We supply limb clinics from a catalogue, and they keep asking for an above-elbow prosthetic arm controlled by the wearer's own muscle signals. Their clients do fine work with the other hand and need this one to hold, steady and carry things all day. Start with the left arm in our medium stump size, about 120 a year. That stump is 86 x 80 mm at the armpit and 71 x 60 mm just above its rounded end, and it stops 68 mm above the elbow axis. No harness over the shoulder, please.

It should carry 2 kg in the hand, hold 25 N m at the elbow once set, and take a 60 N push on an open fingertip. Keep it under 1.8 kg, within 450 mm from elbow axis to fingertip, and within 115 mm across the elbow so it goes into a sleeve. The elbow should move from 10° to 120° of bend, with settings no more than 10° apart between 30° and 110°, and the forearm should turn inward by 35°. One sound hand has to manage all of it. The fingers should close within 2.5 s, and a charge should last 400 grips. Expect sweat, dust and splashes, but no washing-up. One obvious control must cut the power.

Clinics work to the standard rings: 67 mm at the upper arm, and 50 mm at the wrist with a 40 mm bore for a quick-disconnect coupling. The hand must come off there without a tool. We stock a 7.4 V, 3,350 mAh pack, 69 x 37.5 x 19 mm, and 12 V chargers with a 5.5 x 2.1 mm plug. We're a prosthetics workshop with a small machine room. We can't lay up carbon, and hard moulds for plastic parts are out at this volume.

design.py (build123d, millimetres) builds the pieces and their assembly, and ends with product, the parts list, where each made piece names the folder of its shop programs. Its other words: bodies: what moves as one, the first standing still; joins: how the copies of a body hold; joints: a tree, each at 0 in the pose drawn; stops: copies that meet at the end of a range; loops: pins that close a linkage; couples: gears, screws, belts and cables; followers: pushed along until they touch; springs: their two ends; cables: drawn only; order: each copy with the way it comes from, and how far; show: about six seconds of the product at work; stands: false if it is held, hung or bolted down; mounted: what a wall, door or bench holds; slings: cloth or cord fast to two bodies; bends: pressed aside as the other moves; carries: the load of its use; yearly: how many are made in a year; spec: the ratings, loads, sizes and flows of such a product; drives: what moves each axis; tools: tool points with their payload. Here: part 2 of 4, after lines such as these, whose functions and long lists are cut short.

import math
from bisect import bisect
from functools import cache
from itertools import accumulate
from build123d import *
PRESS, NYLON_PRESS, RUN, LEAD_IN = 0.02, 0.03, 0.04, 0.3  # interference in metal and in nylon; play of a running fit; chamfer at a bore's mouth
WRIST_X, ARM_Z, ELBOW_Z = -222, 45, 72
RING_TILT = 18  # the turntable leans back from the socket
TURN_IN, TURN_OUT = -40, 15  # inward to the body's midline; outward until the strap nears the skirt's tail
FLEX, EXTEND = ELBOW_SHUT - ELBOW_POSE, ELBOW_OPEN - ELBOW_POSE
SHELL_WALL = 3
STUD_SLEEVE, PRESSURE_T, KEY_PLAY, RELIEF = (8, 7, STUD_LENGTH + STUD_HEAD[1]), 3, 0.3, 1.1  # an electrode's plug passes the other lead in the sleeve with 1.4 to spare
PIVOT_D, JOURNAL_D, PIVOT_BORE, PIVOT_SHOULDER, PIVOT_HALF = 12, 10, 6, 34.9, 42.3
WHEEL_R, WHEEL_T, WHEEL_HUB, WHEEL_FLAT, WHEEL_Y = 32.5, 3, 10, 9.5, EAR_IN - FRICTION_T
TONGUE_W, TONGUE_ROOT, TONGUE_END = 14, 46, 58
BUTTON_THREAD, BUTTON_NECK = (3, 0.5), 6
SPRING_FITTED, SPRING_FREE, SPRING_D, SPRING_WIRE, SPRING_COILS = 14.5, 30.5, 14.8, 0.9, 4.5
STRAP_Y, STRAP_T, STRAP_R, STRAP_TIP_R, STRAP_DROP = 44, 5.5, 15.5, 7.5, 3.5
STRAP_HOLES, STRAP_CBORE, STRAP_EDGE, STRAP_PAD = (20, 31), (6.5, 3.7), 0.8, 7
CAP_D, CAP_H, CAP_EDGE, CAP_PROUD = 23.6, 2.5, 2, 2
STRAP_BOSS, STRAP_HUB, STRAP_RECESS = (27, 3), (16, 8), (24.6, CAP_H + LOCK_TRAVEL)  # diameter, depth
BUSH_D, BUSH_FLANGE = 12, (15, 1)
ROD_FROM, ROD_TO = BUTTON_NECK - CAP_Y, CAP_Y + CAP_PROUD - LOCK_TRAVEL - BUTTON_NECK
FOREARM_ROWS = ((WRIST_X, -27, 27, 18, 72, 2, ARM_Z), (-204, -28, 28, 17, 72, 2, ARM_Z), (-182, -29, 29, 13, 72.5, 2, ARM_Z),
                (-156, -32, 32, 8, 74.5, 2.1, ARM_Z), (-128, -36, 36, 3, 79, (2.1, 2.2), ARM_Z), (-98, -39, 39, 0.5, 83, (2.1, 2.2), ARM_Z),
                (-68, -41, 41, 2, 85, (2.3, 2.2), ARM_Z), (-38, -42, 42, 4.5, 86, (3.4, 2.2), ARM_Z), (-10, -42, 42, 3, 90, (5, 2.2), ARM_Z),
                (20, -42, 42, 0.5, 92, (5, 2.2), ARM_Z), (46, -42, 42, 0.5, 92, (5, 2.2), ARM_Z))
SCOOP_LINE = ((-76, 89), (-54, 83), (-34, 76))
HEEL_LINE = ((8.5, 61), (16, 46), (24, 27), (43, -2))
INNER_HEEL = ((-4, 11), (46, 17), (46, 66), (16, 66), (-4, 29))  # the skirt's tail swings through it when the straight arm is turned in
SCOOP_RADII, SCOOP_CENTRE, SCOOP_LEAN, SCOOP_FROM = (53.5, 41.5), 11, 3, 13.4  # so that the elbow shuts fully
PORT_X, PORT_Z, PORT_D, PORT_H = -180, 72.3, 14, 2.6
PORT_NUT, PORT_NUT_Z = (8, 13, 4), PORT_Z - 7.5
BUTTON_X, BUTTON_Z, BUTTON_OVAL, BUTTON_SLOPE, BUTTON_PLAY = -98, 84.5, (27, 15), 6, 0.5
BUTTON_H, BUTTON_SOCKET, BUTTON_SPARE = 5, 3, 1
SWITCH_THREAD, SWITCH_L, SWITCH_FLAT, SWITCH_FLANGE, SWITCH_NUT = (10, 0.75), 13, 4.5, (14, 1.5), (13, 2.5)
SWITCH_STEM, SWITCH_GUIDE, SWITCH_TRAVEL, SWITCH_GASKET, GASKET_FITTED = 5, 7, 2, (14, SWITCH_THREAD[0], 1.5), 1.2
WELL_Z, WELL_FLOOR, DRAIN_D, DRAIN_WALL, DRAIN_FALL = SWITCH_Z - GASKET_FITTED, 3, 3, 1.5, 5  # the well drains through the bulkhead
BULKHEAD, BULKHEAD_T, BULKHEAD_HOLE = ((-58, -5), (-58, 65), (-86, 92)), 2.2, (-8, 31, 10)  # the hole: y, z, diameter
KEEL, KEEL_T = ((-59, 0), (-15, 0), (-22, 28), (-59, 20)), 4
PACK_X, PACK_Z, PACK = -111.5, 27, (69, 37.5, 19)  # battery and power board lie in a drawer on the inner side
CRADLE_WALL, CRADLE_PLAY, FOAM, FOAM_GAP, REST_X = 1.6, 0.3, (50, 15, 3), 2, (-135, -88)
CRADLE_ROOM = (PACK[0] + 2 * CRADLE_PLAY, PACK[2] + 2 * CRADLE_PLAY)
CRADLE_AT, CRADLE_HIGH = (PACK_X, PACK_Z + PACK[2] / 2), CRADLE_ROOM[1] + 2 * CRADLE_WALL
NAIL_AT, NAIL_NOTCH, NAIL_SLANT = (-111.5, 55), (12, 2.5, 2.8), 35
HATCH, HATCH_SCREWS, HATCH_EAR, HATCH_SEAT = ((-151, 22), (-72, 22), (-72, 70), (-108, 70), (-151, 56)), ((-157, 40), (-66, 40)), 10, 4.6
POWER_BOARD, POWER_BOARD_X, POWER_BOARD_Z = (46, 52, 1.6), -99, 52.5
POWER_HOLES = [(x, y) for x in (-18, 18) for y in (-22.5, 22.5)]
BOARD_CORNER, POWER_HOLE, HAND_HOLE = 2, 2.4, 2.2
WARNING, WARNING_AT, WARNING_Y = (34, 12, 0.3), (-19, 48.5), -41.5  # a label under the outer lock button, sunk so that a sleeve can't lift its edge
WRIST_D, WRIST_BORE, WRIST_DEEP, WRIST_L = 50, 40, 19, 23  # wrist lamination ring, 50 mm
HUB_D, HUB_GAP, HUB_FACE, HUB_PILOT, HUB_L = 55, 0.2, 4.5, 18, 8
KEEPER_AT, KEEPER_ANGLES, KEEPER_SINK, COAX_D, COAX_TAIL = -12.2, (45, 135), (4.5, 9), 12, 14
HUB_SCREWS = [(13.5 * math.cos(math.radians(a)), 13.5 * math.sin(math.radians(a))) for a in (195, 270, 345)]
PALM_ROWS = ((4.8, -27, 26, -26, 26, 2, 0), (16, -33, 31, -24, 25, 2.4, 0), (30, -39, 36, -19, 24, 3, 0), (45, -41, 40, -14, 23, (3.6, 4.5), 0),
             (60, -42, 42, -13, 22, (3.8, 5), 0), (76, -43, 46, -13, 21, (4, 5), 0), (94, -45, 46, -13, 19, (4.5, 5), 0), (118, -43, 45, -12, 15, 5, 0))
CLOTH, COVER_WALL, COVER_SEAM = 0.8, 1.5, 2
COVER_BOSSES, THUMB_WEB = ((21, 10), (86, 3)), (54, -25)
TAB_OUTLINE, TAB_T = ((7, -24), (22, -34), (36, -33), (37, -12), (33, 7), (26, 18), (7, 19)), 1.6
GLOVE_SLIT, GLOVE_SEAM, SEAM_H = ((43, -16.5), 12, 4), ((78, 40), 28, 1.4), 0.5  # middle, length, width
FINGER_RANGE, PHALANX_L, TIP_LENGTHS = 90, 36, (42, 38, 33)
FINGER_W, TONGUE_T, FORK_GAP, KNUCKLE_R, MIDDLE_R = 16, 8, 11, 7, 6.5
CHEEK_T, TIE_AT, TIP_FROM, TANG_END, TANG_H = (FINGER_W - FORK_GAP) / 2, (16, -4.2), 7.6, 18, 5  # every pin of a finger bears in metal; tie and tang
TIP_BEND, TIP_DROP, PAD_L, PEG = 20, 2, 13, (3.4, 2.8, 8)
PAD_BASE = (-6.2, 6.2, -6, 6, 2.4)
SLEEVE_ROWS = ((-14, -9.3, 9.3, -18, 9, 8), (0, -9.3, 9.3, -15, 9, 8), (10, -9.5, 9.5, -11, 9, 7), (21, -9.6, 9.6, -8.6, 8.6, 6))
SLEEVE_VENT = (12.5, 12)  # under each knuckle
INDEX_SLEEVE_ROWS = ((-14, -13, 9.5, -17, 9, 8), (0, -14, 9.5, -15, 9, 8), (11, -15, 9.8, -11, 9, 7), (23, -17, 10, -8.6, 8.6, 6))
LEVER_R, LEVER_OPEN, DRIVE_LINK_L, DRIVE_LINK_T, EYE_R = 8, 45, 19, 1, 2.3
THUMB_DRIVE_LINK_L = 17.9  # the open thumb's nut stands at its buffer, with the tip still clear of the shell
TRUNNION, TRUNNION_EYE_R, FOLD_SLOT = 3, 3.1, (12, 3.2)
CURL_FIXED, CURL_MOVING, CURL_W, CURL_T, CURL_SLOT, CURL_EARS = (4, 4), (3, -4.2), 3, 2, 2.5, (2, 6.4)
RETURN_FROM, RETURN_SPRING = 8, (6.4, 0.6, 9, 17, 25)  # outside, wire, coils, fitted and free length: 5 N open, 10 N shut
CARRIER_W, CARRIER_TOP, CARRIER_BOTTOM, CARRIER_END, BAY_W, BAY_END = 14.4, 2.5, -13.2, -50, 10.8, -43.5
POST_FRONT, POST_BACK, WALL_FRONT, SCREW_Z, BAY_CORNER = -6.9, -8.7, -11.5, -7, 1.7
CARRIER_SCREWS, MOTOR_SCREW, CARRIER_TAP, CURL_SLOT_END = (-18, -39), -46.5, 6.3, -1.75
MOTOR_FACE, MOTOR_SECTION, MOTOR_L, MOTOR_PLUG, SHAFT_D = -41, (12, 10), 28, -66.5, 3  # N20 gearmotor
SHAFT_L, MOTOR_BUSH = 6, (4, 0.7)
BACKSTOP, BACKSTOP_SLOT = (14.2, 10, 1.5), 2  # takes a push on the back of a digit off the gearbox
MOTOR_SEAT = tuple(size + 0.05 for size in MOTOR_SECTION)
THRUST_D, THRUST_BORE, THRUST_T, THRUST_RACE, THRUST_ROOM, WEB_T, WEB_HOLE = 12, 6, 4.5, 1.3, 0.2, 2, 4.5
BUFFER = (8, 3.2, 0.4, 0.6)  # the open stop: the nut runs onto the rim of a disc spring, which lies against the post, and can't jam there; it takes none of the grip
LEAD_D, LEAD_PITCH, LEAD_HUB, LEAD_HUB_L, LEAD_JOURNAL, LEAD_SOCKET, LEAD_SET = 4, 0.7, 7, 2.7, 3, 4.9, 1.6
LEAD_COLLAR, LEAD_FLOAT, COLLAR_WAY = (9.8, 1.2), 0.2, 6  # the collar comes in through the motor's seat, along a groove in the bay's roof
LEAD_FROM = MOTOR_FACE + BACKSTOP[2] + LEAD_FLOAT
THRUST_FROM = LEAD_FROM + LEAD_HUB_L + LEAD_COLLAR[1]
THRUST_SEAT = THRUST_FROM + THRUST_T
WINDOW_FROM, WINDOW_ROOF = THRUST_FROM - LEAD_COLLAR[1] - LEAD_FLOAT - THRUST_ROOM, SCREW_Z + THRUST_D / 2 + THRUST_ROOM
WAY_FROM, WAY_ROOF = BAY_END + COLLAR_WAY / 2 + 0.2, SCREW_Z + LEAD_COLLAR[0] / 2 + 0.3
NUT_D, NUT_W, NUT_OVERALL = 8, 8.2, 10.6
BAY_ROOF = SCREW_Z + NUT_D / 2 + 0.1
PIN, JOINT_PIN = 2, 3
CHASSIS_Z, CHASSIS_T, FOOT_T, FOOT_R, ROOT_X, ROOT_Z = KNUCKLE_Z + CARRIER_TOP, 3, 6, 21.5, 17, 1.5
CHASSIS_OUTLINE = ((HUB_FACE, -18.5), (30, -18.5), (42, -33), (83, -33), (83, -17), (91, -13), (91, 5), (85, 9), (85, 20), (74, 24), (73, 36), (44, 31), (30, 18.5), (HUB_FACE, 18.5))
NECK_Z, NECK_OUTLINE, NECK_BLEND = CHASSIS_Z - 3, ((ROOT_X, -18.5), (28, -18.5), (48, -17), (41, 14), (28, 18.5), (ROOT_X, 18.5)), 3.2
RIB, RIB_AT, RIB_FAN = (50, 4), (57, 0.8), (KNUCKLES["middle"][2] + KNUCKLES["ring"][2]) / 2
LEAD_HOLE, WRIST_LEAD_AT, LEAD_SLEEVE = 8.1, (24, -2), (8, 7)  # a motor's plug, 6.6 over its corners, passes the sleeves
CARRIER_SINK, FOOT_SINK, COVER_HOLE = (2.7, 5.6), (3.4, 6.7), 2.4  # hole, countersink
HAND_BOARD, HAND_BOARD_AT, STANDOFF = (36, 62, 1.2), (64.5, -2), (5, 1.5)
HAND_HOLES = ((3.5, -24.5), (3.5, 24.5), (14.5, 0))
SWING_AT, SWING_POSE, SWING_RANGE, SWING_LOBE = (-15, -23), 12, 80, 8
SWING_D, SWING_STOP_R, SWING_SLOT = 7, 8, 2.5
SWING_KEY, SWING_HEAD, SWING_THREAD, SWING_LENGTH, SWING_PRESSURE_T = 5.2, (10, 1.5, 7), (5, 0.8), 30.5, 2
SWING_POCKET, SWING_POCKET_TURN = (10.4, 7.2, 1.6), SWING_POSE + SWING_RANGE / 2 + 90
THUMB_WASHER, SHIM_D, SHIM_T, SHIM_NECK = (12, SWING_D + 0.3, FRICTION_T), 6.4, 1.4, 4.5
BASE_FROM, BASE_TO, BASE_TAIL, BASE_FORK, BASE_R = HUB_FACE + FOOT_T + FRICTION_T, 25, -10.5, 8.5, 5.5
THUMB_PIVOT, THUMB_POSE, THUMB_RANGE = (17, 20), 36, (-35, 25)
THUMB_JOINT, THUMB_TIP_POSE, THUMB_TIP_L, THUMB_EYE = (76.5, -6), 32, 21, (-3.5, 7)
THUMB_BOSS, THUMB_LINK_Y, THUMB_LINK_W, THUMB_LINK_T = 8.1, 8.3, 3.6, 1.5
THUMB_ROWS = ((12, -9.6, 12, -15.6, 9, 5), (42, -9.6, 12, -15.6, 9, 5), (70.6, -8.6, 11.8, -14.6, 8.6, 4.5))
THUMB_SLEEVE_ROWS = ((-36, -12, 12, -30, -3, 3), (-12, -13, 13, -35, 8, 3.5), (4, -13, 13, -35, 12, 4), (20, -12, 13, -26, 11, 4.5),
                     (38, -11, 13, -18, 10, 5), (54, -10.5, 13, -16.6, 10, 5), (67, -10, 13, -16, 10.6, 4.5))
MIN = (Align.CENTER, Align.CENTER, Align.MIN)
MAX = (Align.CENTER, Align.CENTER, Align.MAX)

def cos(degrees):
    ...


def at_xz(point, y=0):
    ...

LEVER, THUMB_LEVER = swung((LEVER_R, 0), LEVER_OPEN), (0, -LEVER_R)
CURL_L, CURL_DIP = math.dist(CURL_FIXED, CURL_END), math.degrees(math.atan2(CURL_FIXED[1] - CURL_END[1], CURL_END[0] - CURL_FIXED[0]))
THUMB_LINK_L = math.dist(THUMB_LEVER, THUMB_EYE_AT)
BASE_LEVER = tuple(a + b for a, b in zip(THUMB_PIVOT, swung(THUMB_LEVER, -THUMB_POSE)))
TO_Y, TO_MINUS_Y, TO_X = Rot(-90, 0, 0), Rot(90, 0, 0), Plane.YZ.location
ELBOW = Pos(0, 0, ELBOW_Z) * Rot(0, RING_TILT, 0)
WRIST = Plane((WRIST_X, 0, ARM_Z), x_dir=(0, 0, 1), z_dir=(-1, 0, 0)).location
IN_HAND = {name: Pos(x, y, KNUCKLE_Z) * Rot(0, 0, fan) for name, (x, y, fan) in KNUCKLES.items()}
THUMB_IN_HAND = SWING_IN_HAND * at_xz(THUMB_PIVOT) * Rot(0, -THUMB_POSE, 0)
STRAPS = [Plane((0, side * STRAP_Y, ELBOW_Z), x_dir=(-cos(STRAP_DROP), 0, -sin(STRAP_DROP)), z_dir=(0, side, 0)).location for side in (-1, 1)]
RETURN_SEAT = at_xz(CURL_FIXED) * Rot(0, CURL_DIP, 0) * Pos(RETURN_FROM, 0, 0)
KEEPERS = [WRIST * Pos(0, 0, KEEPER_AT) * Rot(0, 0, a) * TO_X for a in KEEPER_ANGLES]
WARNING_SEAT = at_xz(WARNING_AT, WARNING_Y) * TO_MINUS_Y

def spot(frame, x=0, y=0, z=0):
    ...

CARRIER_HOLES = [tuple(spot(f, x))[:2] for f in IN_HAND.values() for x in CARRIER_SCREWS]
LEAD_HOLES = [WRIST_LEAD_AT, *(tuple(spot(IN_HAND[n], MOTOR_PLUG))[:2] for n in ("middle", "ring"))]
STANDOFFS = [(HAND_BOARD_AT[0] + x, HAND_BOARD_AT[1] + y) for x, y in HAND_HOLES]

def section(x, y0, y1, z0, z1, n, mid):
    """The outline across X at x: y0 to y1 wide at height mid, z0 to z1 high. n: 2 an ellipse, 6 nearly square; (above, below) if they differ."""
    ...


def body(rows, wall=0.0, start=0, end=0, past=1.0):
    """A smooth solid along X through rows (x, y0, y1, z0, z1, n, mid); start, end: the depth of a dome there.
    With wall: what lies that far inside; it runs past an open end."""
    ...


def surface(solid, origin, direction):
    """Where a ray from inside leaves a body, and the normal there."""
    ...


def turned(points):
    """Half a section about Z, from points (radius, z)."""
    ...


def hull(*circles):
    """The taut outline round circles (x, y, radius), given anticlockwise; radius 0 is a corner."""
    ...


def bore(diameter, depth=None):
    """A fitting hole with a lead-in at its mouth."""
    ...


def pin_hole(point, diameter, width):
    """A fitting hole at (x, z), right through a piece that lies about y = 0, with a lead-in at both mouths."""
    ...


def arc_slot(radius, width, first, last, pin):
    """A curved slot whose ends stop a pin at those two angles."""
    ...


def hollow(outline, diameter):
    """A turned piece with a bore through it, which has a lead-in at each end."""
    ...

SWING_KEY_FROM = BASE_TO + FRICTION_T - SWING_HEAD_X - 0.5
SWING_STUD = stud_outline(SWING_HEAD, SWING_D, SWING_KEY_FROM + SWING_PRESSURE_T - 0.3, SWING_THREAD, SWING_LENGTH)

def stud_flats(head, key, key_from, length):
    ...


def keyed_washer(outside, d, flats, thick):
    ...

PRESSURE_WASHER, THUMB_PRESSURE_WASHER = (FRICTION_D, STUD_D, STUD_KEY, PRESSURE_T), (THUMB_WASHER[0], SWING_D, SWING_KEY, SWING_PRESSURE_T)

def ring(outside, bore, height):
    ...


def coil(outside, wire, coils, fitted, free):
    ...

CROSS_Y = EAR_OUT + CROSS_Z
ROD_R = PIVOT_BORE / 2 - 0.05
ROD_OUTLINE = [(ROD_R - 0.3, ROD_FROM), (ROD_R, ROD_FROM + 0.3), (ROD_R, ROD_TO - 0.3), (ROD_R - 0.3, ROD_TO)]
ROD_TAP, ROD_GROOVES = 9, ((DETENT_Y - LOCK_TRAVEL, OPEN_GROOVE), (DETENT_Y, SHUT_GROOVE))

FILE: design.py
def make_lock_rod():
    with BuildPart() as rod:
        revolve(turned([(0, ROD_FROM), *ROD_OUTLINE, (0, ROD_TO)]), Axis.Z)
        for y, groove in ROD_GROOVES:
            add(grooves([y], groove, PIVOT_BORE), mode=Mode.SUBTRACT)
        for end, inward in ((ROD_FROM, 1), (ROD_TO, -1)):
            hole = ((0, 0), (1.5, 0), (1.5, ROD_TAP - 1.5), (1.25, ROD_TAP - 1.5), (1.25, ROD_TAP), (0, ROD_TAP + 0.75))
            revolve(turned([(r, end + inward * depth) for r, depth in hole]), Axis.Z, mode=Mode.SUBTRACT)
        with Locations(Pos(ROD_R, 0, CROSS_Y) * TO_X):
            bore(PIN - PRESS)
    return rod.part


LOCK_SPRING = (SPRING_D, SPRING_WIRE, SPRING_COILS, SPRING_FITTED, SPRING_FREE)


def make_lock_spring():
    return coil(*LOCK_SPRING)


STEM_R, STEM_ROOT, STEM_TIP = BUTTON_THREAD[0] / 2, BUTTON_THREAD[0] / 2 - 0.4, -BUTTON_NECK - 6
BUTTON_STEM = [(STEM_ROOT, STEM_TIP), (STEM_R, STEM_TIP + 0.4), (STEM_R, -BUTTON_NECK - RELIEF), (STEM_ROOT, -BUTTON_NECK - RELIEF), (STEM_ROOT, -BUTTON_NECK),
               (ROD_R - 0.1, -BUTTON_NECK), (ROD_R - 0.1, 0)]


def make_lock_button():
    with BuildPart() as button:
        revolve(turned([(0, STEM_TIP), *BUTTON_STEM, (CAP_D / 2, 0), (CAP_D / 2, CAP_H), (0, CAP_H)]), Axis.Z)
        fillet(button.edges().filter_by(GeomType.CIRCLE).sort_by(Axis.Z)[-1], CAP_EDGE)
    return button.part


def strap_outline(grow=0):
    return hull((0, 0, STRAP_R + grow), (STRAP_HOLES[1], 0, STRAP_TIP_R + grow))


def make_strap():
    with BuildPart() as strap:
        extrude(strap_outline(), STRAP_T, dir=(0, 0, 1))
        chamfer(strap.edges().group_by(Axis.Z)[-1], STRAP_EDGE)
        for diameter, depth in (STRAP_BOSS, STRAP_HUB):
            Cylinder(diameter / 2, depth, align=MAX)
        with Locations((0, 0, STRAP_T)):
            CounterBoreHole(BUSH_D / 2, STRAP_RECESS[0] / 2, STRAP_RECESS[1])
            with Locations(*[(x, 0) for x in STRAP_HOLES]):
                CounterBoreHole(1.7, STRAP_CBORE[0] / 2, STRAP_CBORE[1])
        with Locations(Pos(0, 0, -STRAP_HUB[1]) * Rot(180, 0, 0)):
            bore(BUSH_D)
    return strap.part


BUSH_L, BUSH_R = STRAP_HUB[1] + STRAP_T - STRAP_RECESS[1] - 0.2, BUSH_D / 2 + 0.015
BUSH_OUTLINE = [(BUSH_FLANGE[0] / 2, -BUSH_FLANGE[1]), (BUSH_FLANGE[0] / 2, 0), (BUSH_R, 0), (BUSH_R, BUSH_L - 0.6), (BUSH_R - 0.2, BUSH_L)]


def make_pivot_bush():
    return hollow(BUSH_OUTLINE, JOURNAL_D)


# ================================================================ forearm
@cache
def hatch_seats():
    return [at_xz(p, round(surface(body(FOREARM_ROWS), at_xz(p).position, (0, 1, 0))[0].Y - HATCH_SEAT, 1)) * TO_Y for p in HATCH_SCREWS]


def hatch_room(play):
    """The drawer's way through the inner wall, and the pockets for its two ears."""
    with BuildPart() as room:
        with BuildSketch(Plane.XZ) as opening:
            Polygon(*HATCH, align=None)
            fillet(opening.vertices(), 5)
            if play:
                offset(amount=play)
        extrude(amount=-60)
        with BuildSketch(*[Plane(s * Pos(side * HATCH_EAR / 2, 0, 0)) for s, side in zip(hatch_seats(), (1, -1))]):
            SlotCenterToCenter(HATCH_EAR, HATCH_EAR + 2 * play)
        extrude(amount=20)
    return room.part


def socket_room():
    """What the socket's lower end takes up, seen from the elbow's axis."""
    with BuildPart() as room:
        with BuildSketch(Plane(Rot(0, SCOOP_LEAN - RING_TILT, 0) * Pos(SCOOP_CENTRE, 0, 0))):
            Ellipse(*SCOOP_RADII)
        extrude(amount=100)
        split(bisect_by=Plane.XY.offset(SCOOP_FROM))
    return room.part


def switch_section(play=0):
    """The switch's threaded body has a flat, which holds it while its nut is tightened."""
    with BuildSketch() as bush:
        Circle(SWITCH_THREAD[0] / 2 + play)
        with Locations((SWITCH_FLAT + play, 0)):
            Rectangle(2, SWITCH_THREAD[0], align=(Align.MIN, Align.CENTER), mode=Mode.SUBTRACT)
    return bush.sketch


def make_forearm_shell():
    drain = Pos(BUTTON_X + BUTTON_OVAL[0] / 2 - 1, 0, WELL_Z + DRAIN_D / 2 - 0.3) * Rot(0, DRAIN_FALL, 0) * TO_X
    with BuildPart() as fittings:  # what stands on the inside of the wall
        with Locations(drain):
            Cylinder(DRAIN_D / 2 + DRAIN_WALL, 25, align=MIN)
        with BuildSketch(Plane.XZ):
            Polygon(*BULKHEAD, (BUTTON_X, BULKHEAD[0][1]), align=None)
        extrude(amount=10, both=True, mode=Mode.INTERSECT)
        with Locations(WRIST * Pos(0, 0, 1)):
            Cylinder(40, WRIST_L + 4, align=MAX)
        with Locations(*[(x, -PACK[1] / 2 - 9, PACK_Z + 5) for x in REST_X]):  # two ribs carry the drawer's end and stop the battery
            Box(3, 30, 22)
        with Locations((PACK_X, 0, CRADLE_AT[1])):
            Box(PACK[0], PACK[1] + 0.1, CRADLE_HIGH + 0.4, mode=Mode.SUBTRACT)
        with Locations(*[s * Pos(0, 0, -6) for s in hatch_seats()]):
            Cylinder(HATCH_EAR / 2 + 2.5, 20, align=MIN)
        with BuildSketch(Plane.XZ):
            Polygon(*BULKHEAD, *[(x - BULKHEAD_T, z) for x, z in BULKHEAD[::-1]], align=None)
        extrude(amount=50, both=True)
        with BuildSketch(Plane.XZ.offset(WHEEL_T / 2 - WHEEL_Y)):
            Polygon(*KEEL, align=None)
        extrude(amount=KEEL_T / 2, both=True)
        with Locations(ELBOW * Pos(0, WHEEL_Y - WHEEL_T / 2, -TONGUE_ROOT)):
            Box(TONGUE_W + 9, 16, 40, align=MAX)
        with Locations((PORT_X, 0, PORT_NUT_Z + 1)):
            Cylinder(PORT_D / 2 + 2.5, 12, align=MIN)
        with BuildSketch(Plane.XY.offset(WELL_Z - WELL_FLOOR)):
            with Locations((BUTTON_X, 0)):
                Ellipse(BUTTON_OVAL[0] / 2 + 2, BUTTON_OVAL[1] / 2 + 2)
        extrude(amount=16)
        add(body(FOREARM_ROWS, SHELL_WALL / 2, past=0), mode=Mode.INTERSECT)
    with BuildPart() as shell:
        add(body(FOREARM_ROWS))
        add(body(FOREARM_ROWS, SHELL_WALL), mode=Mode.SUBTRACT)
        add(fittings.part)
        for strap in STRAPS:
            extrude(Plane(strap) * strap_outline(-0.5), -STRAP_PAD)
        with BuildSketch(Plane.XZ):
            with BuildLine():
                Spline(*SCOOP_LINE)
                Polyline(SCOOP_LINE[-1], (-12, SCOOP_LINE[-1][1] + 2), (0, ELBOW_Z), HEEL_LINE[0])
                Spline(*HEEL_LINE)
                Polyline(HEEL_LINE[-1], (60, HEEL_LINE[-1][1]), (60, 100), (SCOOP_LINE[0][0], 100), SCOOP_LINE[0])
            make_face()
            with Locations((0, ELBOW_Z)):
                Circle(STRAP_BOSS[0] / 2 + 0.4)
        extrude(amount=60, both=True, mode=Mode.SUBTRACT)
        for turn in (TURN_OUT, 0, TURN_IN / 3, 2 * TURN_IN / 3, TURN_IN):
            add(socket_room().moved(ELBOW * Rot(0, -FLEX, 0) * Rot(0, 0, -turn)), mode=Mode.SUBTRACT)
        with BuildSketch(Plane.XZ.offset(-22)) as notch:
            Polygon(*INNER_HEEL, align=None)
            fillet(notch.vertices(), 5)
        extrude(amount=-30, mode=Mode.SUBTRACT)
        with Locations(*[s * Pos(x, 0, 0) for s in STRAPS for x in STRAP_HOLES]):
            Cylinder(2, 14, mode=Mode.SUBTRACT)
        with Locations(ELBOW * Pos(0, WHEEL_Y - WHEEL_T / 2, 1 - TONGUE_ROOT)):
            Box(TONGUE_W + 0.2, WHEEL_T + 0.3, TONGUE_END - TONGUE_ROOT + 2, align=MAX, mode=Mode.SUBTRACT)
        with Locations(WRIST):
            Cylinder(WRIST_D / 2 + 0.1, 2 * WRIST_L, mode=Mode.SUBTRACT)
            Cylinder(WRIST_D / 2 - 3, 2 * WRIST_L + 10, mode=Mode.SUBTRACT)
        with Locations(*KEEPERS):
            Cylinder(4.7, 40, align=MIN, mode=Mode.SUBTRACT)
        add(hatch_room(CRADLE_PLAY), mode=Mode.SUBTRACT)
        with Locations(*hatch_seats()):
            Hole(2, 7)
        with Locations(Pos(BULKHEAD[0][0], *BULKHEAD_HOLE[:2]) * TO_X):
            Cylinder(BULKHEAD_HOLE[2] / 2, 6, mode=Mode.SUBTRACT)
        with Locations((PORT_X, 0, PORT_Z)):
            Cylinder(PORT_NUT[0] / 2 + 0.15, 20, mode=Mode.SUBTRACT)
            Cylinder(PORT_D / 2 + 0.2, 5, align=MIN, mode=Mode.SUBTRACT)
        with BuildSketch(Plane.XY.offset(PORT_NUT_Z)):
            with Locations((PORT_X, 0)):
                RegularPolygon(PORT_NUT[1] / 2 + 0.1, 6, major_radius=False)
        extrude(amount=PORT_NUT[2], mode=Mode.SUBTRACT)
        with BuildSketch(Plane.XY.offset(WELL_Z)):
            with Locations((BUTTON_X, 0)):
                Ellipse(BUTTON_OVAL[0] / 2 + BUTTON_PLAY, BUTTON_OVAL[1] / 2 + BUTTON_PLAY)
        extrude(amount=15, mode=Mode.SUBTRACT)
        extrude(Pos(BUTTON_X, 0, WELL_Z) * switch_section(0.2), WELL_FLOOR, dir=(0, 0, -1), mode=Mode.SUBTRACT)
        with Locations(drain):
            Cylinder(DRAIN_D / 2, 25, align=MIN, mode=Mode.SUBTRACT)
        with BuildSketch(Plane(WARNING_SEAT)):
            RectangleRounded(WARNING[0] + 0.4, WARNING[1] + 0.4, 1.7)
        extrude(amount=5, mode=Mode.SUBTRACT)
    return shell.part


def make_cradle():
    roof, side = CRADLE_AT[1] + CRADLE_HIGH / 2, PACK[1] / 2
    with BuildPart() as tray:
        with Locations(at_xz(CRADLE_AT, 0.3 - side) * TO_Y):
            Box(CRADLE_ROOM[0] + 2 * CRADLE_WALL, CRADLE_HIGH, 70, align=MIN)
        with Locations(at_xz(CRADLE_AT, side + FOAM_GAP) * TO_Y):
            Box(*CRADLE_ROOM, 50, align=MAX, mode=Mode.SUBTRACT)
            with Locations((0, 0, CRADLE_WALL)):
                Box(2 * PACK[0], CRADLE_ROOM[1], 50, align=MIN, mode=Mode.SUBTRACT)
        with Locations((POWER_BOARD_X, 0, roof)):
            Box(POWER_BOARD[0] - 2, POWER_BOARD[1], CRADLE_WALL, align=MAX)
        with Locations(*[(POWER_BOARD_X + x, y, POWER_BOARD_Z) for x, y in POWER_HOLES]):
            Cylinder(3, POWER_BOARD_Z - roof, align=MAX)
            Hole(0.9, 7)
        with Locations((PACK_X - PACK[0] / 2 + 8, -side, roof)):  # the battery's lead
            Box(12, 22, 2 * CRADLE_WALL + 1, mode=Mode.SUBTRACT)
        with Locations(*hatch_seats()):
            Cylinder(HATCH_EAR / 2 - 0.5, 10, align=MIN)
        add(body(FOREARM_ROWS, SHELL_WALL / 2), mode=Mode.INTERSECT)
    with BuildPart() as cradle:
        add(body(FOREARM_ROWS))
        add(body(FOREARM_ROWS, SHELL_WALL), mode=Mode.SUBTRACT)
        add(hatch_room(0), mode=Mode.INTERSECT)
        add(tray.part)
        with Locations(*[s * Pos(0, 0, 2) for s in hatch_seats()]):
            Cylinder(1.7, 6, mode=Mode.SUBTRACT)
            Cylinder(3.1, 10, align=MIN, mode=Mode.SUBTRACT)
        with Locations(at_xz(NAIL_AT, surface(body(FOREARM_ROWS), at_xz(NAIL_AT).position, (0, 1, 0))[0].Y) * TO_Y * Rot(NAIL_SLANT, 0, 0)):  # a nail draws the drawer out
            Box(*NAIL_NOTCH, mode=Mode.SUBTRACT)
            Box(*NAIL_NOTCH, align=MIN, mode=Mode.SUBTRACT)
    return cradle.part


def board(size, holes, hole):
    with BuildPart() as part:
        with BuildSketch():
            RectangleRounded(*size[:2], BOARD_CORNER)
            with Locations(*holes):
                Circle(hole / 2, mode=Mode.SUBTRACT)
        extrude(amount=size[2])
    return part.part


def make_power_board():
    return board(POWER_BOARD, POWER_HOLES, POWER_HOLE)


def make_power_button():
    with BuildPart() as button:
        with BuildSketch(Plane.XY.offset(-BUTTON_H)):
            Ellipse(BUTTON_OVAL[0] / 2, BUTTON_OVAL[1] / 2)
        extrude(amount=12)
        split(bisect_by=Plane(Rot(0, -BUTTON_SLOPE, 0)), keep=Keep.BOTTOM)
        fillet(button.faces().sort_by(Axis.Z)[-1].edges(), 1.2)
        with Locations(Pos(0, 0, -BUTTON_H) * Rot(180, 0, 0)):
            bore(SWITCH_STEM + 0.2, BUTTON_SOCKET)
    return button.part


# ================================================================ wrist
WRIST_OUTSIDE = [(WRIST_D / 2 - 0.8, -WRIST_L), (WRIST_D / 2, 0.8 - WRIST_L), (WRIST_D / 2, 0)]
WRIST_INSIDE = [(WRIST_BORE / 2 + 0.5, 0), (WRIST_BORE / 2, -1), (WRIST_BORE / 2, -WRIST_DEEP), (COAX_D / 2, -WRIST_DEEP), (COAX_D / 2, -WRIST_L)]
GLUE_AT, GLUE_GROOVE = (-5, -18), (47, 3)


def grooves(places, groove, outside):
    with BuildPart() as rings:
        with Locations(*[(0, 0, z) for z in places]):
            Cylinder(outside / 2 + 1, groove[1])
            Cylinder(groove[0] / 2, groove[1], mode=Mode.SUBTRACT)
    return rings.part


def make_wrist_ring():
    with BuildPart() as part:
        revolve(turned(WRIST_OUTSIDE + WRIST_INSIDE), Axis.Z)
        add(grooves(GLUE_AT, GLUE_GROOVE, WRIST_D), mode=Mode.SUBTRACT)
        with Locations(*[Pos(0, 0, KEEPER_AT) * Rot(0, 0, a) * TO_X * Pos(0, 0, WRIST_D / 2) for a in KEEPER_ANGLES]):
            CounterSinkHole(KEEPER_SINK[0] / 2, KEEPER_SINK[1] / 2, 7, 90)
    return part.part


PILOT_R, HUB_HOLE = (HUB_PILOT - RUN) / 2, 3.4
HUB_OUTSIDE = [(PILOT_R - 0.6, -HUB_L), (PILOT_R, 0.6 - HUB_L), (PILOT_R, HUB_GAP), (HUB_D / 2 - 0.8, HUB_GAP), (HUB_D / 2, HUB_GAP + 0.8),
               (HUB_D / 2, HUB_FACE - 0.8), (HUB_D / 2 - 0.8, HUB_FACE)]


def make_wrist_hub():
    with BuildPart() as hub:
        add(hollow(HUB_OUTSIDE, COAX_D))
        with Locations(*HUB_SCREWS):
            Hole(HUB_HOLE / 2)
    return hub.part


# ================================================================ palm
def chassis_outline():
    with BuildSketch() as plate:
        Polygon(*CHASSIS_OUTLINE, align=None)
        fillet(plate.vertices().filter_by(lambda v: v.X > ROOT_X), 4)
    return plate.sketch


def rib_outline():
    with BuildSketch() as rib:
        with Locations(RIB_AT):
            SlotOverall(*RIB, rotation=RIB_FAN)
    return rib.sketch


def neck_outline():
    with BuildSketch() as neck:
        Polygon(*NECK_OUTLINE, align=None)
        add(rib_outline())
        fillet(neck.vertices().filter_by(lambda v: NECK_OUTLINE[1][0] + 1 < v.X < RIB_AT[0]), NECK_BLEND)
    return neck.sketch


def foot_outline():
    """The foot on the wrist hub, seen along X, with the lobe for the thumb's stud."""
    half = CHASSIS_OUTLINE[-1][1]
    return hull((-half, ROOT_Z, 0), (*SWING_AT, SWING_LOBE), (0, half - FOOT_R, half), (half, ROOT_Z, 0))


def swing_slot():
    return Pos(*SWING_AT) * arc_slot(SWING_STOP_R, SWING_SLOT, SWING_POSE, SWING_POSE + SWING_RANGE, PIN)


def swing_pocket():
    with BuildSketch() as pocket:
        with Locations(SWING_AT):
            RectangleRounded(*SWING_POCKET[:2], 1.6, rotation=SWING_POCKET_TURN)
    return pocket.sketch


def make_chassis():
    with BuildPart() as chassis:
        extrude(Plane.XY.offset(CHASSIS_Z) * chassis_outline(), CHASSIS_T, dir=(0, 0, 1))
        extrude(Plane.YZ.offset(HUB_FACE) * foot_outline(), FOOT_T, dir=(1, 0, 0))
        with Locations((HUB_FACE, 0, ROOT_Z)):
            Box(ROOT_X - HUB_FACE, 2 * CHASSIS_OUTLINE[-1][1], CHASSIS_Z - ROOT_Z, align=(Align.MIN, Align.CENTER, Align.MIN))
        extrude(Plane.XY.offset(NECK_Z) * neck_outline(), CHASSIS_Z - NECK_Z, dir=(0, 0, 1))
        extrude(Plane.XY.offset(ROOT_Z) * rib_outline(), NECK_Z - ROOT_Z, dir=(0, 0, 1))
        top = CHASSIS_Z + CHASSIS_T
        with Locations(*[(x, y, top) for x, y in STANDOFFS]):
            Cylinder(STANDOFF[0] / 2, STANDOFF[1], align=MIN)
            Hole(1, 5)
        with Locations(*[(x, y, top) for x, y in CARRIER_HOLES]):
            CounterSinkHole(CARRIER_SINK[0] / 2, CARRIER_SINK[1] / 2, CHASSIS_T, 90)
        with Locations(*[(x, y, top) for x, y in LEAD_HOLES]):
            Hole(LEAD_HOLE / 2, top - NECK_Z)
        with Locations(*[(x, y, top) for x, y in COVER_BOSSES]):
            Hole(COVER_HOLE / 2, top - NECK_Z)
        with Locations(Pos(HUB_FACE + FOOT_T, 0, 0) * TO_X):
            Hole(LEAD_HOLE / 2, ROOT_X)
            with Locations(*HUB_SCREWS):
                CounterSinkHole(FOOT_SINK[0] / 2, FOOT_SINK[1] / 2, FOOT_T, 90)
            with Locations(SWING_AT):
                Hole(SWING_D / 2, FOOT_T)
        extrude(Plane.YZ.offset(HUB_FACE) * swing_pocket(), SWING_POCKET[2], dir=(1, 0, 0), mode=Mode.SUBTRACT)
        extrude(Plane.YZ.offset(HUB_FACE) * swing_slot(), FOOT_T, dir=(1, 0, 0), mode=Mode.SUBTRACT)
    return chassis.part


def make_hand_board():
    return board(HAND_BOARD, HAND_HOLES, HAND_HOLE)


def beyond_knuckles(reach):
    """All that lies further out than a line which keeps that far in front of the knuckles."""
    line = [tuple(spot(f, reach, y))[:2] for f in IN_HAND.values() for y in (-8.6, 8.6)]
    with BuildPart() as waste:
        with BuildSketch():
            Polygon((line[0][0], -60), (140, -60), (140, 60), (line[-1][0], 60), *line[::-1], align=None)
        extrude(amount=40, both=True)
    return waste.part


def palm_shell(outside, inside, keep, reach):
    """The back or palm half of a layer of the hand."""
    with BuildPart() as half:
        add(body(PALM_ROWS, outside, past=0))
        add(body(PALM_ROWS, inside, past=0.2), mode=Mode.SUBTRACT)
        split(bisect_by=Plane.XY.offset(COVER_SEAM), keep=keep)
        add(beyond_knuckles(reach), mode=Mode.SUBTRACT)
    return half.part


COVER_OUT, COVER_IN = CLOTH + 0.1, CLOTH + 0.1 + COVER_WALL
COVER_SCREW_Z = CHASSIS_Z + CHASSIS_T + 3
PALM_SEATS = [(*at, z) for at, z in zip(COVER_BOSSES, (NECK_Z, CHASSIS_Z))]


def cover_bosses(seats, align):
    with BuildPart() as bosses:
        with Locations(*seats):
            Cylinder(3.3 if align == MIN else 2.7, 40, align=align)
        add(body(PALM_ROWS, COVER_OUT + COVER_WALL / 2), mode=Mode.INTERSECT)
    return bosses.part


def make_back_cover():
    with BuildPart() as cover:
        add(palm_shell(COVER_OUT, COVER_IN, Keep.TOP, -7))
        add(cover_bosses([(x, y, CHASSIS_Z + CHASSIS_T) for x, y in COVER_BOSSES], MIN))
        with Locations(*[(x, y, COVER_SCREW_Z) for x, y in COVER_BOSSES]):
            Cylinder(COVER_HOLE / 2, 10, mode=Mode.SUBTRACT)
            Cylinder(2.3, 20, align=MIN, mode=Mode.SUBTRACT)
    return cover.part


def thumb_room():
    """The palm's opening for the thumb's base and its lead."""
    with BuildPart() as room:
        with BuildSketch(Plane.YZ):
            with Locations(SWING_AT):
                Circle(14.5)
                with Locations((-10, 3)):
                    Circle(11)
        extrude(amount=41)
    return room.part


def make_palm_cover():
    with BuildPart() as cover:
        add(palm_shell(COVER_OUT, COVER_IN, Keep.BOTTOM, -12.5))
        add(cover_bosses(PALM_SEATS, MAX))
        with Locations(*PALM_SEATS):
            Hole(0.9, 12)
        add(thumb_room(), mode=Mode.SUBTRACT)
        Box(2 * BASE_FROM, 2 * HUB_D, 2 * HUB_D, mode=Mode.SUBTRACT)  # room for the chassis' foot
        with BuildSketch():  # the cover comes off past the thumb
            with Locations((0, THUMB_WEB[1])):
                RectangleRounded(2 * THUMB_WEB[0], 40, 5, align=(Align.CENTER, Align.MAX))
        extrude(amount=20, both=True, mode=Mode.SUBTRACT)
    return cover.part


# ================================================================ digit module
def carrier_outline():
    with BuildSketch() as side:
        Polygon((CARRIER_END, CARRIER_BOTTOM), (WALL_FRONT, CARRIER_BOTTOM), (POST_FRONT, SCREW_Z - 3.5), (POST_FRONT, -4), (0, -4),
                (0, CARRIER_TOP), (CARRIER_END, CARRIER_TOP), align=None)
        add(hull((0, 0, 4), (*CURL_FIXED, 3), (-6, CARRIER_TOP, 0)))
        fillet(side.vertices().sort_by_distance((POST_FRONT, -4, 0))[0], 1.6)
        fillet(side.vertices().sort_by_distance((-6, CARRIER_TOP, 0))[0], 4)
    return side.sketch


def bay_outline(back, front):
    with BuildSketch() as bay:
        with Locations(((back + front) / 2, 0)):
            RectangleRounded(front - back, BAY_W, BAY_CORNER)
    return bay.sketch


BAYS = ((BAY_END, THRUST_FROM + BAY_CORNER), (THRUST_SEAT + WEB_T, POST_BACK))  # for the screw's hub, and for the nut

def make_carrier():
    with BuildPart() as carrier:
        extrude(Plane.XZ * carrier_outline(), CARRIER_W / 2, both=True)
        with Locations(*[(WALL_FRONT + 15, side * (TONGUE_T / 2 + 5), 0) for side in (-1, 1)]):
            Box(30, 10, 40, mode=Mode.SUBTRACT)
        for ends in BAYS:
            extrude(Plane.XY.offset(BAY_ROOF) * bay_outline(*ends), 15, dir=(0, 0, -1), mode=Mode.SUBTRACT)
        with Locations(((WINDOW_FROM + THRUST_SEAT) / 2, 0, WINDOW_ROOF)):  # the bearing's window runs right across, so that its seat is flat all over
            Box(THRUST_SEAT - WINDOW_FROM, 2 * CARRIER_W, 15, align=MAX, mode=Mode.SUBTRACT)
        with BuildSketch(Plane.XY.offset(WAY_ROOF)):
            with Locations(((WAY_FROM + THRUST_FROM) / 2, 0)):
                SlotCenterToCenter(THRUST_FROM - WAY_FROM, COLLAR_WAY)
        extrude(amount=-15, mode=Mode.SUBTRACT)
        with Locations(Pos(THRUST_SEAT, 0, SCREW_Z) * TO_X):
            Cylinder(WEB_HOLE / 2, WEB_T, align=MIN, mode=Mode.SUBTRACT)
        with BuildSketch():
            with Locations((CURL_SLOT_END + 7, 0)):
                SlotCenterToCenter(14, CURL_SLOT)
        extrude(amount=10, both=True, mode=Mode.SUBTRACT)
        with Locations(Pos(MOTOR_FACE, 0, SCREW_Z) * TO_X):
            Box(*MOTOR_SEAT, 12, align=MAX, mode=Mode.SUBTRACT)
        with BuildSketch(*[Plane.XZ.offset(side * CARRIER_W / 2) for side in (-1, 1)]):
            with Locations((MOTOR_FACE + BACKSTOP_SLOT / 2, BAY_ROOF - 6)):
                SlotCenterToCenter(12, BACKSTOP_SLOT, rotation=90)
        extrude(amount=BACKSTOP_SLOT, both=True, mode=Mode.SUBTRACT)
        with Locations(Pos(POST_BACK, 0, SCREW_Z) * TO_X):
            Cylinder(LEAD_JOURNAL / 2, 6, mode=Mode.SUBTRACT)
        for point, pin in (((0, 0), JOINT_PIN), (CURL_FIXED, PIN)):
            add(pin_hole(point, pin - PRESS, TONGUE_T), mode=Mode.SUBTRACT)
        with Locations(*[(x, 0, CARRIER_TOP) for x in CARRIER_SCREWS]):
            Hole(1.25, 6)
        with Locations((MOTOR_SCREW, 0, CARRIER_TOP)):
            Hole(1.5, 6)
    return carrier.part


BACKSTOP_HOLE = MOTOR_BUSH[0] + 0.3


def backstop_outline():
    with BuildSketch() as plate:
        with Locations((0, BAY_ROOF - 0.15 - SCREW_Z - BACKSTOP[1] / 2)):
            RectangleRounded(*BACKSTOP[:2], 0.5)
    return plate.sketch


def make_backstop():
    with BuildPart() as plate:
        extrude(backstop_outline(), BACKSTOP[2], dir=(0, 0, 1))
        Hole(BACKSTOP_HOLE / 2)
    return plate.part


LEAD_SHOULDER, LEAD_L = POST_BACK - BUFFER[3] - 0.1 - LEAD_FROM, POST_FRONT - 0.1 - LEAD_FROM
LEAD_FACE, LEAD_SEAT_END, LEAD_SEAT_R = THRUST_FROM - LEAD_FROM, THRUST_SEAT - 0.4 - LEAD_FROM, (THRUST_BORE - RUN) / 2
LEAD_THREAD_END, LEAD_UNDERCUT = LEAD_SEAT_END + 2 * LEAD_PITCH, (5.6, 0.5)  # the thread runs out inside the web; the undercut lets the race lie flat on the collar
LEAD_OUTLINE = [(LEAD_HUB / 2, 0), (LEAD_HUB / 2, LEAD_HUB_L), (LEAD_COLLAR[0] / 2, LEAD_HUB_L), (LEAD_COLLAR[0] / 2, LEAD_FACE), (LEAD_SEAT_R, LEAD_FACE),
                (LEAD_SEAT_R, LEAD_SEAT_END - LEAD_IN), (LEAD_SEAT_R - LEAD_IN, LEAD_SEAT_END),
                (LEAD_D / 2, LEAD_SEAT_END), (LEAD_D / 2, LEAD_SHOULDER), ((LEAD_JOURNAL - RUN) / 2, LEAD_SHOULDER),
                ((LEAD_JOURNAL - RUN) / 2, LEAD_L - 0.3), ((LEAD_JOURNAL - RUN) / 2 - 0.3, LEAD_L)]


def make_lead_screw():
    with BuildPart() as screw:
        revolve(turned([(0, 0), *LEAD_OUTLINE, (0, LEAD_L)]), Axis.Z)
        add(grooves([LEAD_FACE + LEAD_UNDERCUT[1] / 2], LEAD_UNDERCUT, THRUST_BORE), mode=Mode.SUBTRACT)
        Cylinder(SHAFT_D / 2, LEAD_SOCKET, align=MIN, mode=Mode.SUBTRACT)
        with Locations(Pos(0, 0, LEAD_SET) * TO_MINUS_Y):
            Cylinder(1, LEAD_HUB, align=MIN, mode=Mode.SUBTRACT)
    return screw.part


TRUNNION_R = (TRUNNION - RUN) / 2
NUT_OUTLINE = [(TRUNNION_R, -NUT_OVERALL / 2), (TRUNNION_R, -NUT_W / 2), (NUT_D / 2, -NUT_W / 2), (NUT_D / 2, NUT_W / 2), (TRUNNION_R, NUT_W / 2), (TRUNNION_R, NUT_OVERALL / 2)]


def make_trunnion_nut():
    with BuildPart() as nut:
        revolve(turned([(0, -NUT_OVERALL / 2), *NUT_OUTLINE, (0, NUT_OVERALL / 2)]), Axis.Z)
        with Locations(TO_X):
            Hole(LEAD_D / 2)
    return nut.part


EYE_BORE = PIN + 0.03


def drive_link_outline(length=DRIVE_LINK_L):
    return hull((0, 0, TRUNNION_EYE_R), (length, 0, EYE_R))


def fold_slot():
    """The trunnion pulls on the slot's rear end."""
    with BuildSketch() as slot:
        with Locations((FOLD_SLOT[0] / 2 + FOLD_SLOT[1] / 2 - TRUNNION / 2, 0)):
            SlotCenterToCenter(*FOLD_SLOT)
    return slot.sketch


def make_drive_link():
    with BuildPart() as link:
        extrude(drive_link_outline(), DRIVE_LINK_T, dir=(0, 0, 1))
        extrude(fold_slot(), DRIVE_LINK_T, dir=(0, 0, 1), mode=Mode.SUBTRACT)
        with Locations((DRIVE_LINK_L, 0)):
            Hole(EYE_BORE / 2)
    return link.part


def make_thumb_drive_link():
    with BuildPart() as link:
        extrude(drive_link_outline(THUMB_DRIVE_LINK_L), DRIVE_LINK_T, dir=(0, 0, 1))
        Hole(TRUNNION / 2)
        with Locations((THUMB_DRIVE_LINK_L, 0)):
            Hole(EYE_BORE / 2)
    return link.part


def link_outline(length, width):
    with BuildSketch() as link:
        Rectangle(length, width, align=(Align.MIN, Align.CENTER))
        with Locations((0, 0), (length, 0)):
            Circle(EYE_R)
    return link.sketch


def curl_link_outline():
    with BuildSketch() as link:
        add(link_outline(CURL_L, CURL_W))
        with Locations((RETURN_FROM + RETURN_SPRING[3], 0)):  # the return spring's seat
            Rectangle(*CURL_EARS, align=(Align.MIN, Align.CENTER))
    return link.sketch


def thumb_link_outline():
    return link_outline(THUMB_LINK_L, THUMB_LINK_W)


def link(outline, length, thickness):
    with BuildPart() as part:
        extrude(outline, thickness, dir=(0, 0, 1))
        with Locations((0, 0), (length, 0)):
            Hole(EYE_BORE / 2)
    return part.part


def make_curl_link():
    return link(curl_link_outline(), CURL_L, CURL_T)


def make_thumb_link():
    return link(thumb_link_outline(), THUMB_LINK_L, THUMB_LINK_T)


def make_return_spring():
    return coil(*RETURN_SPRING)


# ================================================================ fingers
JOINT_BORE = JOINT_PIN + 0.03
PHALANX_HOLES = (((0, 0), JOINT_BORE), ((PHALANX_L, 0), JOINT_BORE), (TIE_AT, PIN - NYLON_PRESS))
CHEEK_HOLES = (*PHALANX_HOLES[:2], (TIE_AT, PIN - PRESS), (LEVER, PIN - PRESS))
CORE_HOLES = (((0, 0), JOINT_PIN - PRESS), (CURL_MOVING, PIN - PRESS))


def phalanx_outline():
    return hull((0, 0, KNUCKLE_R), (PHALANX_L, 0, MIDDLE_R))


def cheek_outline():
    with BuildSketch() as cheek:
        add(phalanx_outline())
        add(hull((*LEVER, 3.2), (14, -4, 1.5)))
    return cheek.sketch


def make_cheek():
    with BuildPart() as cheek:
        extrude(Plane.XZ * cheek_outline(), CHEEK_T / 2, both=True)
        for point, diameter in CHEEK_HOLES:
            add(pin_hole(point, diameter, CHEEK_T), mode=Mode.SUBTRACT)
    return cheek.part


def make_phalanx():
    """The body between a finger's two cheeks: it spaces them, centres both joints and seats the return spring."""
    room = RETURN_SPRING[0] + 0.8
    with BuildPart() as phalanx:
        extrude(Plane.XZ * phalanx_outline(), FORK_GAP / 2, both=True)
        with Locations((PHALANX_L / 2, 0, 4)):
            Box(PHALANX_L + 20, FINGER_W, 10, align=MIN, mode=Mode.SUBTRACT)
        with Locations(Pos(8, 0, 2.6) * TO_X):  # the rounded back
            Cylinder(5.1, PHALANX_L - 10, align=MIN)
        with BuildSketch(Plane.XZ):
            Polygon((-10, -12), (12, -12), (12, -4), (9.4, 0), (9.4, 12), (-10, 12), align=None)
        extrude(amount=FINGER_W / 2, both=True, mode=Mode.SUBTRACT)
        extrude(Plane.XZ * hull((0, 0, 3.1), (11, -1, 0), (11, 4, 0)), FORK_GAP / 2, both=True)
        Box(2 * 9.4, TONGUE_T + 0.4, 20, mode=Mode.SUBTRACT)
        with Locations(Pos(PHALANX_L, 0, 0) * TO_Y):
            Cylinder(8.1, TONGUE_T + 0.4, mode=Mode.SUBTRACT)
            Box(16.2, 10, TONGUE_T + 0.4, align=(Align.CENTER, Align.MIN, Align.CENTER), mode=Mode.SUBTRACT)
        with BuildSketch(Plane.XZ):
            Polygon((8, -10), (PHALANX_L, -10), (PHALANX_L, 10), (PHALANX_L - 8, 10), (PHALANX_L - 8, 2.8), (8, 5.4), align=None)
        extrude(amount=CURL_SLOT / 2 + 0.1, both=True, mode=Mode.SUBTRACT)
        with BuildSketch(Plane(RETURN_SEAT * TO_X)):
            with Locations((0, -6)):
                SlotCenterToCenter(12, room, rotation=90)
        extrude(amount=RETURN_SPRING[3] + 3, mode=Mode.SUBTRACT)
        for point, diameter in PHALANX_HOLES:
            add(pin_hole(point, diameter, FORK_GAP), mode=Mode.SUBTRACT)
    return phalanx.part


def core_outline():
    shoulder = TIP_FROM - 0.1
    with BuildSketch() as side:
        add(hull((0, 0, 5.4), (*CURL_MOVING, 2.5), (shoulder, -5, 0), (shoulder, 5.4, 0)))
        with Locations((TANG_END / 2, 0)):
            SlotOverall(TANG_END, TANG_H)
        fillet(side.vertices().filter_by(lambda v: abs(v.X - shoulder) < 0.01 and abs(v.Y) < TANG_H * 0.6), 1.6)
    return side.sketch


CORE_SLOT_END = 4.9


def make_tip_core():
    with BuildPart() as core:
        extrude(Plane.XZ * core_outline(), TONGUE_T / 2, both=True)
        with BuildSketch():
            with Locations((CORE_SLOT_END - 7, 0)):
                SlotCenterToCenter(14, CURL_SLOT)
        extrude(amount=10, both=True, mode=Mode.SUBTRACT)
        for point, diameter in CORE_HOLES:
            add(pin_hole(point, diameter, TONGUE_T), mode=Mode.SUBTRACT)
    return core.part


def pad_seat(length):
    return Pos(length - PAD_L * cos(TIP_BEND), 0, -TIP_DROP) * Rot(0, TIP_BEND, 0)


def finger_tip(length):
    end = pad_seat(length)
    bend = end.position.X - 7
    sections = [section(TIP_FROM, -6.5, 6.5, -5.8, 6.5, 3.4, 0.4), section((TIP_FROM + bend) / 2, -6.6, 6.6, -6.4, 6.4, 2.8, 0),
                section(0, -6.5, 6.5, -6.3, 6.3, 2.6, 0).moved(Pos(bend, 0, -0.4) * Rot(0, TIP_BEND / 3, 0)), section(0, *PAD_BASE, 0).moved(end)]
    with BuildPart() as tip:
        add(Solid.make_loft(sections))
        with Locations(end * TO_X):
            Cone(*PEG, align=MIN)
        with BuildSketch(Plane.XZ):  # the tang's socket, with room for the glue
            add(core_outline())
            offset(amount=0.1)
        extrude(amount=TONGUE_T / 2 + 0.1, both=True, mode=Mode.SUBTRACT)
    return tip.part


def make_long_tip():
    return finger_tip(TIP_LENGTHS[0])


def make_ring_tip():
    return finger_tip(TIP_LENGTHS[1])


def make_little_tip():
    return finger_tip(TIP_LENGTHS[2])


def pad_body():
    return body(((0, *PAD_BASE), (PAD_L, -5.7, 5.7, -5.3, 5.3, 2.2)), end=6)


def make_pad():
    with BuildPart() as pad:
        add(pad_body())
        with Locations(TO_X):
            Cone(PEG[0] + 0.05, PEG[1] + 0.05, PEG[2] + 0.1, align=MIN, mode=Mode.SUBTRACT)
    return pad.part


# ================================================================ thumb
def base_outline():
    return hull((BASE_FROM, BASE_TAIL, 0), (BASE_TO, BASE_TAIL, 0), (BASE_TO - 3.3, BASE_LEVER[1], 3.3), (*THUMB_PIVOT, BASE_R))


BASE_HOLES = ((THUMB_PIVOT, SHIM_NECK), (BASE_LEVER, PIN - PRESS))


def make_thumb_base():
    with BuildPart() as base:
        extrude(Plane.XZ * base_outline(), FINGER_W / 2, both=True)
        with Locations((THUMB_PIVOT[0], 0, BASE_FORK)):
            Box(30, FORK_GAP, 30, align=MIN, mode=Mode.SUBTRACT)
        for point, diameter in BASE_HOLES:
            add(pin_hole(point, diameter, FINGER_W), mode=Mode.SUBTRACT)
        with Locations(Pos(BASE_TO, 0, 0) * TO_X):
            bore(SWING_D)
            with Locations((0, -SWING_STOP_R)):
                Hole((PIN - PRESS) / 2)
    return base.part


def make_thumb_stud():
    with BuildPart() as stud:
        revolve(turned([(0, SWING_STUD[0][1]), *SWING_STUD, (0, SWING_STUD[-1][1])]), Axis.Z)
        add(stud_flats(SWING_HEAD, SWING_KEY, SWING_KEY_FROM, SWING_LENGTH), mode=Mode.SUBTRACT)
    return stud.part


def make_thumb_pressure_washer():
    return keyed_washer(*THUMB_PRESSURE_WASHER)


def make_thumb_washer():
    return ring(*THUMB_WASHER)


NECK_R = (SHIM_NECK + PRESS) / 2
SHIM_OUTLINE = [(SHIM_D / 2, -SHIM_T), (SHIM_D / 2, 0), (NECK_R, 0), (NECK_R, CHEEK_T - 0.5), (NECK_R - 0.2, CHEEK_T - 0.1)]


def make_thumb_shim():
    """Its neck is pressed into the base's cheek, and is the knuckle pin's bush."""
    return hollow(SHIM_OUTLINE, JOINT_BORE)


def make_thumb_shell():
    with BuildPart() as shell:
        add(body(THUMB_ROWS))
        extrude(Plane.XZ * hull((64, -8.5, 4.5), (*THUMB_JOINT, 4.5)), FINGER_W / 2, both=True)
        with BuildSketch(Plane.XZ):  # room for the tip's eye
            Polygon((68, -1.5), (73, -3), (73, 12), (66, 12), align=None)
        extrude(amount=15, both=True, mode=Mode.SUBTRACT)
        with Locations((THUMB_ROWS[-1][0] + 10, 0, 0)):
            Box(20, TONGUE_T + 0.4, 40, mode=Mode.SUBTRACT)
        with Locations((0, 0, CARRIER_TOP)):
            Box(0.6 - 2 * CARRIER_END, CARRIER_W + 0.3, CARRIER_TOP - CARRIER_BOTTOM + 0.2, align=MAX, mode=Mode.SUBTRACT)
            Box(2 * (MOTOR_L - MOTOR_FACE + 0.3), MOTOR_SECTION[0] + 0.4, CARRIER_TOP - SCREW_Z + MOTOR_SECTION[1] / 2 + 0.2, align=MAX, mode=Mode.SUBTRACT)
        with BuildSketch(Plane.XZ.offset(-CARRIER_W / 2 + 2)):  # the link's way
            Polygon((10, -10), (72, -3.6), (72, 4.6), (10, -2.5), align=None)
        extrude(amount=CARRIER_W / 2 - 2 - THUMB_LINK_Y - THUMB_LINK_T - 0.3, mode=Mode.SUBTRACT)
        with BuildSketch(Plane.XY.offset(CARRIER_TOP - 1)):  # the lead's way
            Polygon((10, 3.8), (42, 3.8), (46, -2), (68.5, -2), (68.5, 6.6), (10, 6.6), align=None)
        extrude(amount=4.8, mode=Mode.SUBTRACT)
        with Locations(*[(-x, 0, CARRIER_TOP + CHASSIS_T) for x in CARRIER_SCREWS]):
            CounterSinkHole(CARRIER_SINK[0] / 2, CARRIER_SINK[1] / 2, CHASSIS_T + 1, 90)
        add(pin_hole(THUMB_JOINT, JOINT_BORE, FINGER_W), mode=Mode.SUBTRACT)
    return shell.part


def make_thumb_tip():
    with BuildPart() as tip:
        end = THUMB_TIP_L - PAD_L
        add(Solid.make_loft([section(5.4, -6.5, 6.5, -6.4, 6.4, 2.8, 0), section(end, *PAD_BASE, 0)]))
        extrude(Plane.XZ * hull((0, 0, 5.2), (6, -5.4, 0), (6, 5.4, 0), (*THUMB_EYE, 2.5)), TONGUE_T / 2, both=True)
        with Locations(at_xz(THUMB_EYE, THUMB_BOSS) * TO_Y):
            Cylinder(2.3, THUMB_BOSS, align=MAX)
            bore(PIN - NYLON_PRESS)
        with Locations(Pos(end, 0, 0) * TO_X):
            Cone(*PEG, align=MIN)
        add(pin_hole((0, 0), JOINT_PIN - NYLON_PRESS, TONGUE_T), mode=Mode.SUBTRACT)
    return tip.part


# ================================================================ glove: a fingerless sports glove, drawn panel by panel
def thumb_sleeve_body(wall=0.0):
    return body(THUMB_SLEEVE_ROWS, wall, start=12).moved(THUMB_IN_HAND)


def make_glove_back():
    with BuildPart() as seam:  # along the little finger's side
        with BuildSketch(Plane.XY.offset(COVER_SEAM)):
            with Locations(GLOVE_SEAM[0]):
                SlotOverall(*GLOVE_SEAM[1:])
        extrude(amount=30)
        add(body(PALM_ROWS, -SEAM_H, past=0), mode=Mode.INTERSECT)
        add(body(PALM_ROWS, CLOTH / 2), mode=Mode.SUBTRACT)
    with BuildPart() as panel:
        add(palm_shell(0, CLOTH, Keep.TOP, 8))
        add(seam.part)
        with BuildSketch():
            with Locations(GLOVE_SLIT[0]):
                SlotOverall(*GLOVE_SLIT[1:])
        extrude(amount=30, mode=Mode.SUBTRACT)
    return panel.part


def make_glove_palm():
    with BuildPart() as panel:
        add(palm_shell(0, CLOTH, Keep.BOTTOM, -12.5))
        add(thumb_room(), mode=Mode.SUBTRACT)
    return panel.part


def make_glove_tab():
    with BuildPart() as tab:
        with BuildSketch(Plane.XY.offset(COVER_SEAM + 4)) as outline:
            Polygon(*TAB_OUTLINE, align=None)
            fillet(outline.vertices(), 4)
        extrude(amount=30)
        add(body(PALM_ROWS, -TAB_T, past=0), mode=Mode.INTERSECT)
        add(body(PALM_ROWS), mode=Mode.SUBTRACT)
    return tab.part


def make_glove_thumb():
    with BuildPart() as room:
        add(thumb_sleeve_body(CLOTH))
        split(bisect_by=Plane.YZ.offset(HUB_FACE - 0.2))
    with BuildPart() as sleeve:
        add(thumb_sleeve_body())
        split(bisect_by=Plane.YZ.offset(HUB_FACE - 0.2 - CLOTH))
        add(room.part, mode=Mode.SUBTRACT)
        add(body(PALM_ROWS), mode=Mode.SUBTRACT)
        with Locations(TO_X):
            Cylinder(HUB_D / 2 + 0.3, 2 * HUB_FACE + 1, mode=Mode.SUBTRACT)
    return sleeve.part


def finger_sleeve(rows):
    with BuildPart() as sleeve:
        add(body(rows))
        add(body(rows, CLOTH), mode=Mode.SUBTRACT)
        with BuildSketch(Plane.XZ):
            Polygon((-20, -25), (-9, -25), (-9, -6), (4, 12), (-20, 12), align=None)
        extrude(amount=25, both=True, mode=Mode.SUBTRACT)
        Box(2 * SLEEVE_VENT[0], SLEEVE_VENT[1], 25, align=MAX, mode=Mode.SUBTRACT)
    return sleeve.part


def make_glove_finger():
    return finger_sleeve(SLEEVE_ROWS)


def make_glove_index():
    return finger_sleeve(INDEX_SLEEVE_ROWS)


# ================================================================ bought parts
HEADS = {"cap": {2: (3.8, 2, 1.5), 3: (5.5, 3, 2.5)}, "button": {3: (5.7, 1.65, 2), 5: (9.5, 2.75, 3)}, "flat": {2.5: (5.6, 1.55, 1.5), 3: (6.7, 1.86, 2), 4: (8.96, 2.48, 2.5)}}


def screw(kind, d, length):
    across, high, key = HEADS[kind][d]
    head = {"cap": [(d / 2, 0), (across / 2, 0), (across / 2, high), (0, high)],
            "button": [(d / 2, 0), (across / 2, 0), (across / 2, 0.15 * high), (0.4 * across, 0.6 * high), (0.4 * d, high), (0, high)],
            "flat": [(d / 2, -high), (across / 2, 0), (0, 0)]}[kind]
    with BuildPart() as part:
        revolve(turned([(0, -length), (d / 2, -length), *head]), Axis.Z)
        with BuildSketch(Plane.XY.offset(head[-1][1])):
            RegularPolygon(key / 2, 6, major_radius=False)
        extrude(amount=-0.55 * high, mode=Mode.SUBTRACT)
    return part.part


def set_screw(d, length):
    with BuildPart() as part:
        revolve(turned([(0, -length), (0.38 * d, -length), (d / 2, 0.12 * d - length), (d / 2, 0), (0, 0)]), Axis.Z)
        with BuildSketch():
            RegularPolygon(d / 4, 6, major_radius=False)
        extrude(amount=-0.39 * length, mode=Mode.SUBTRACT)
    return part.part
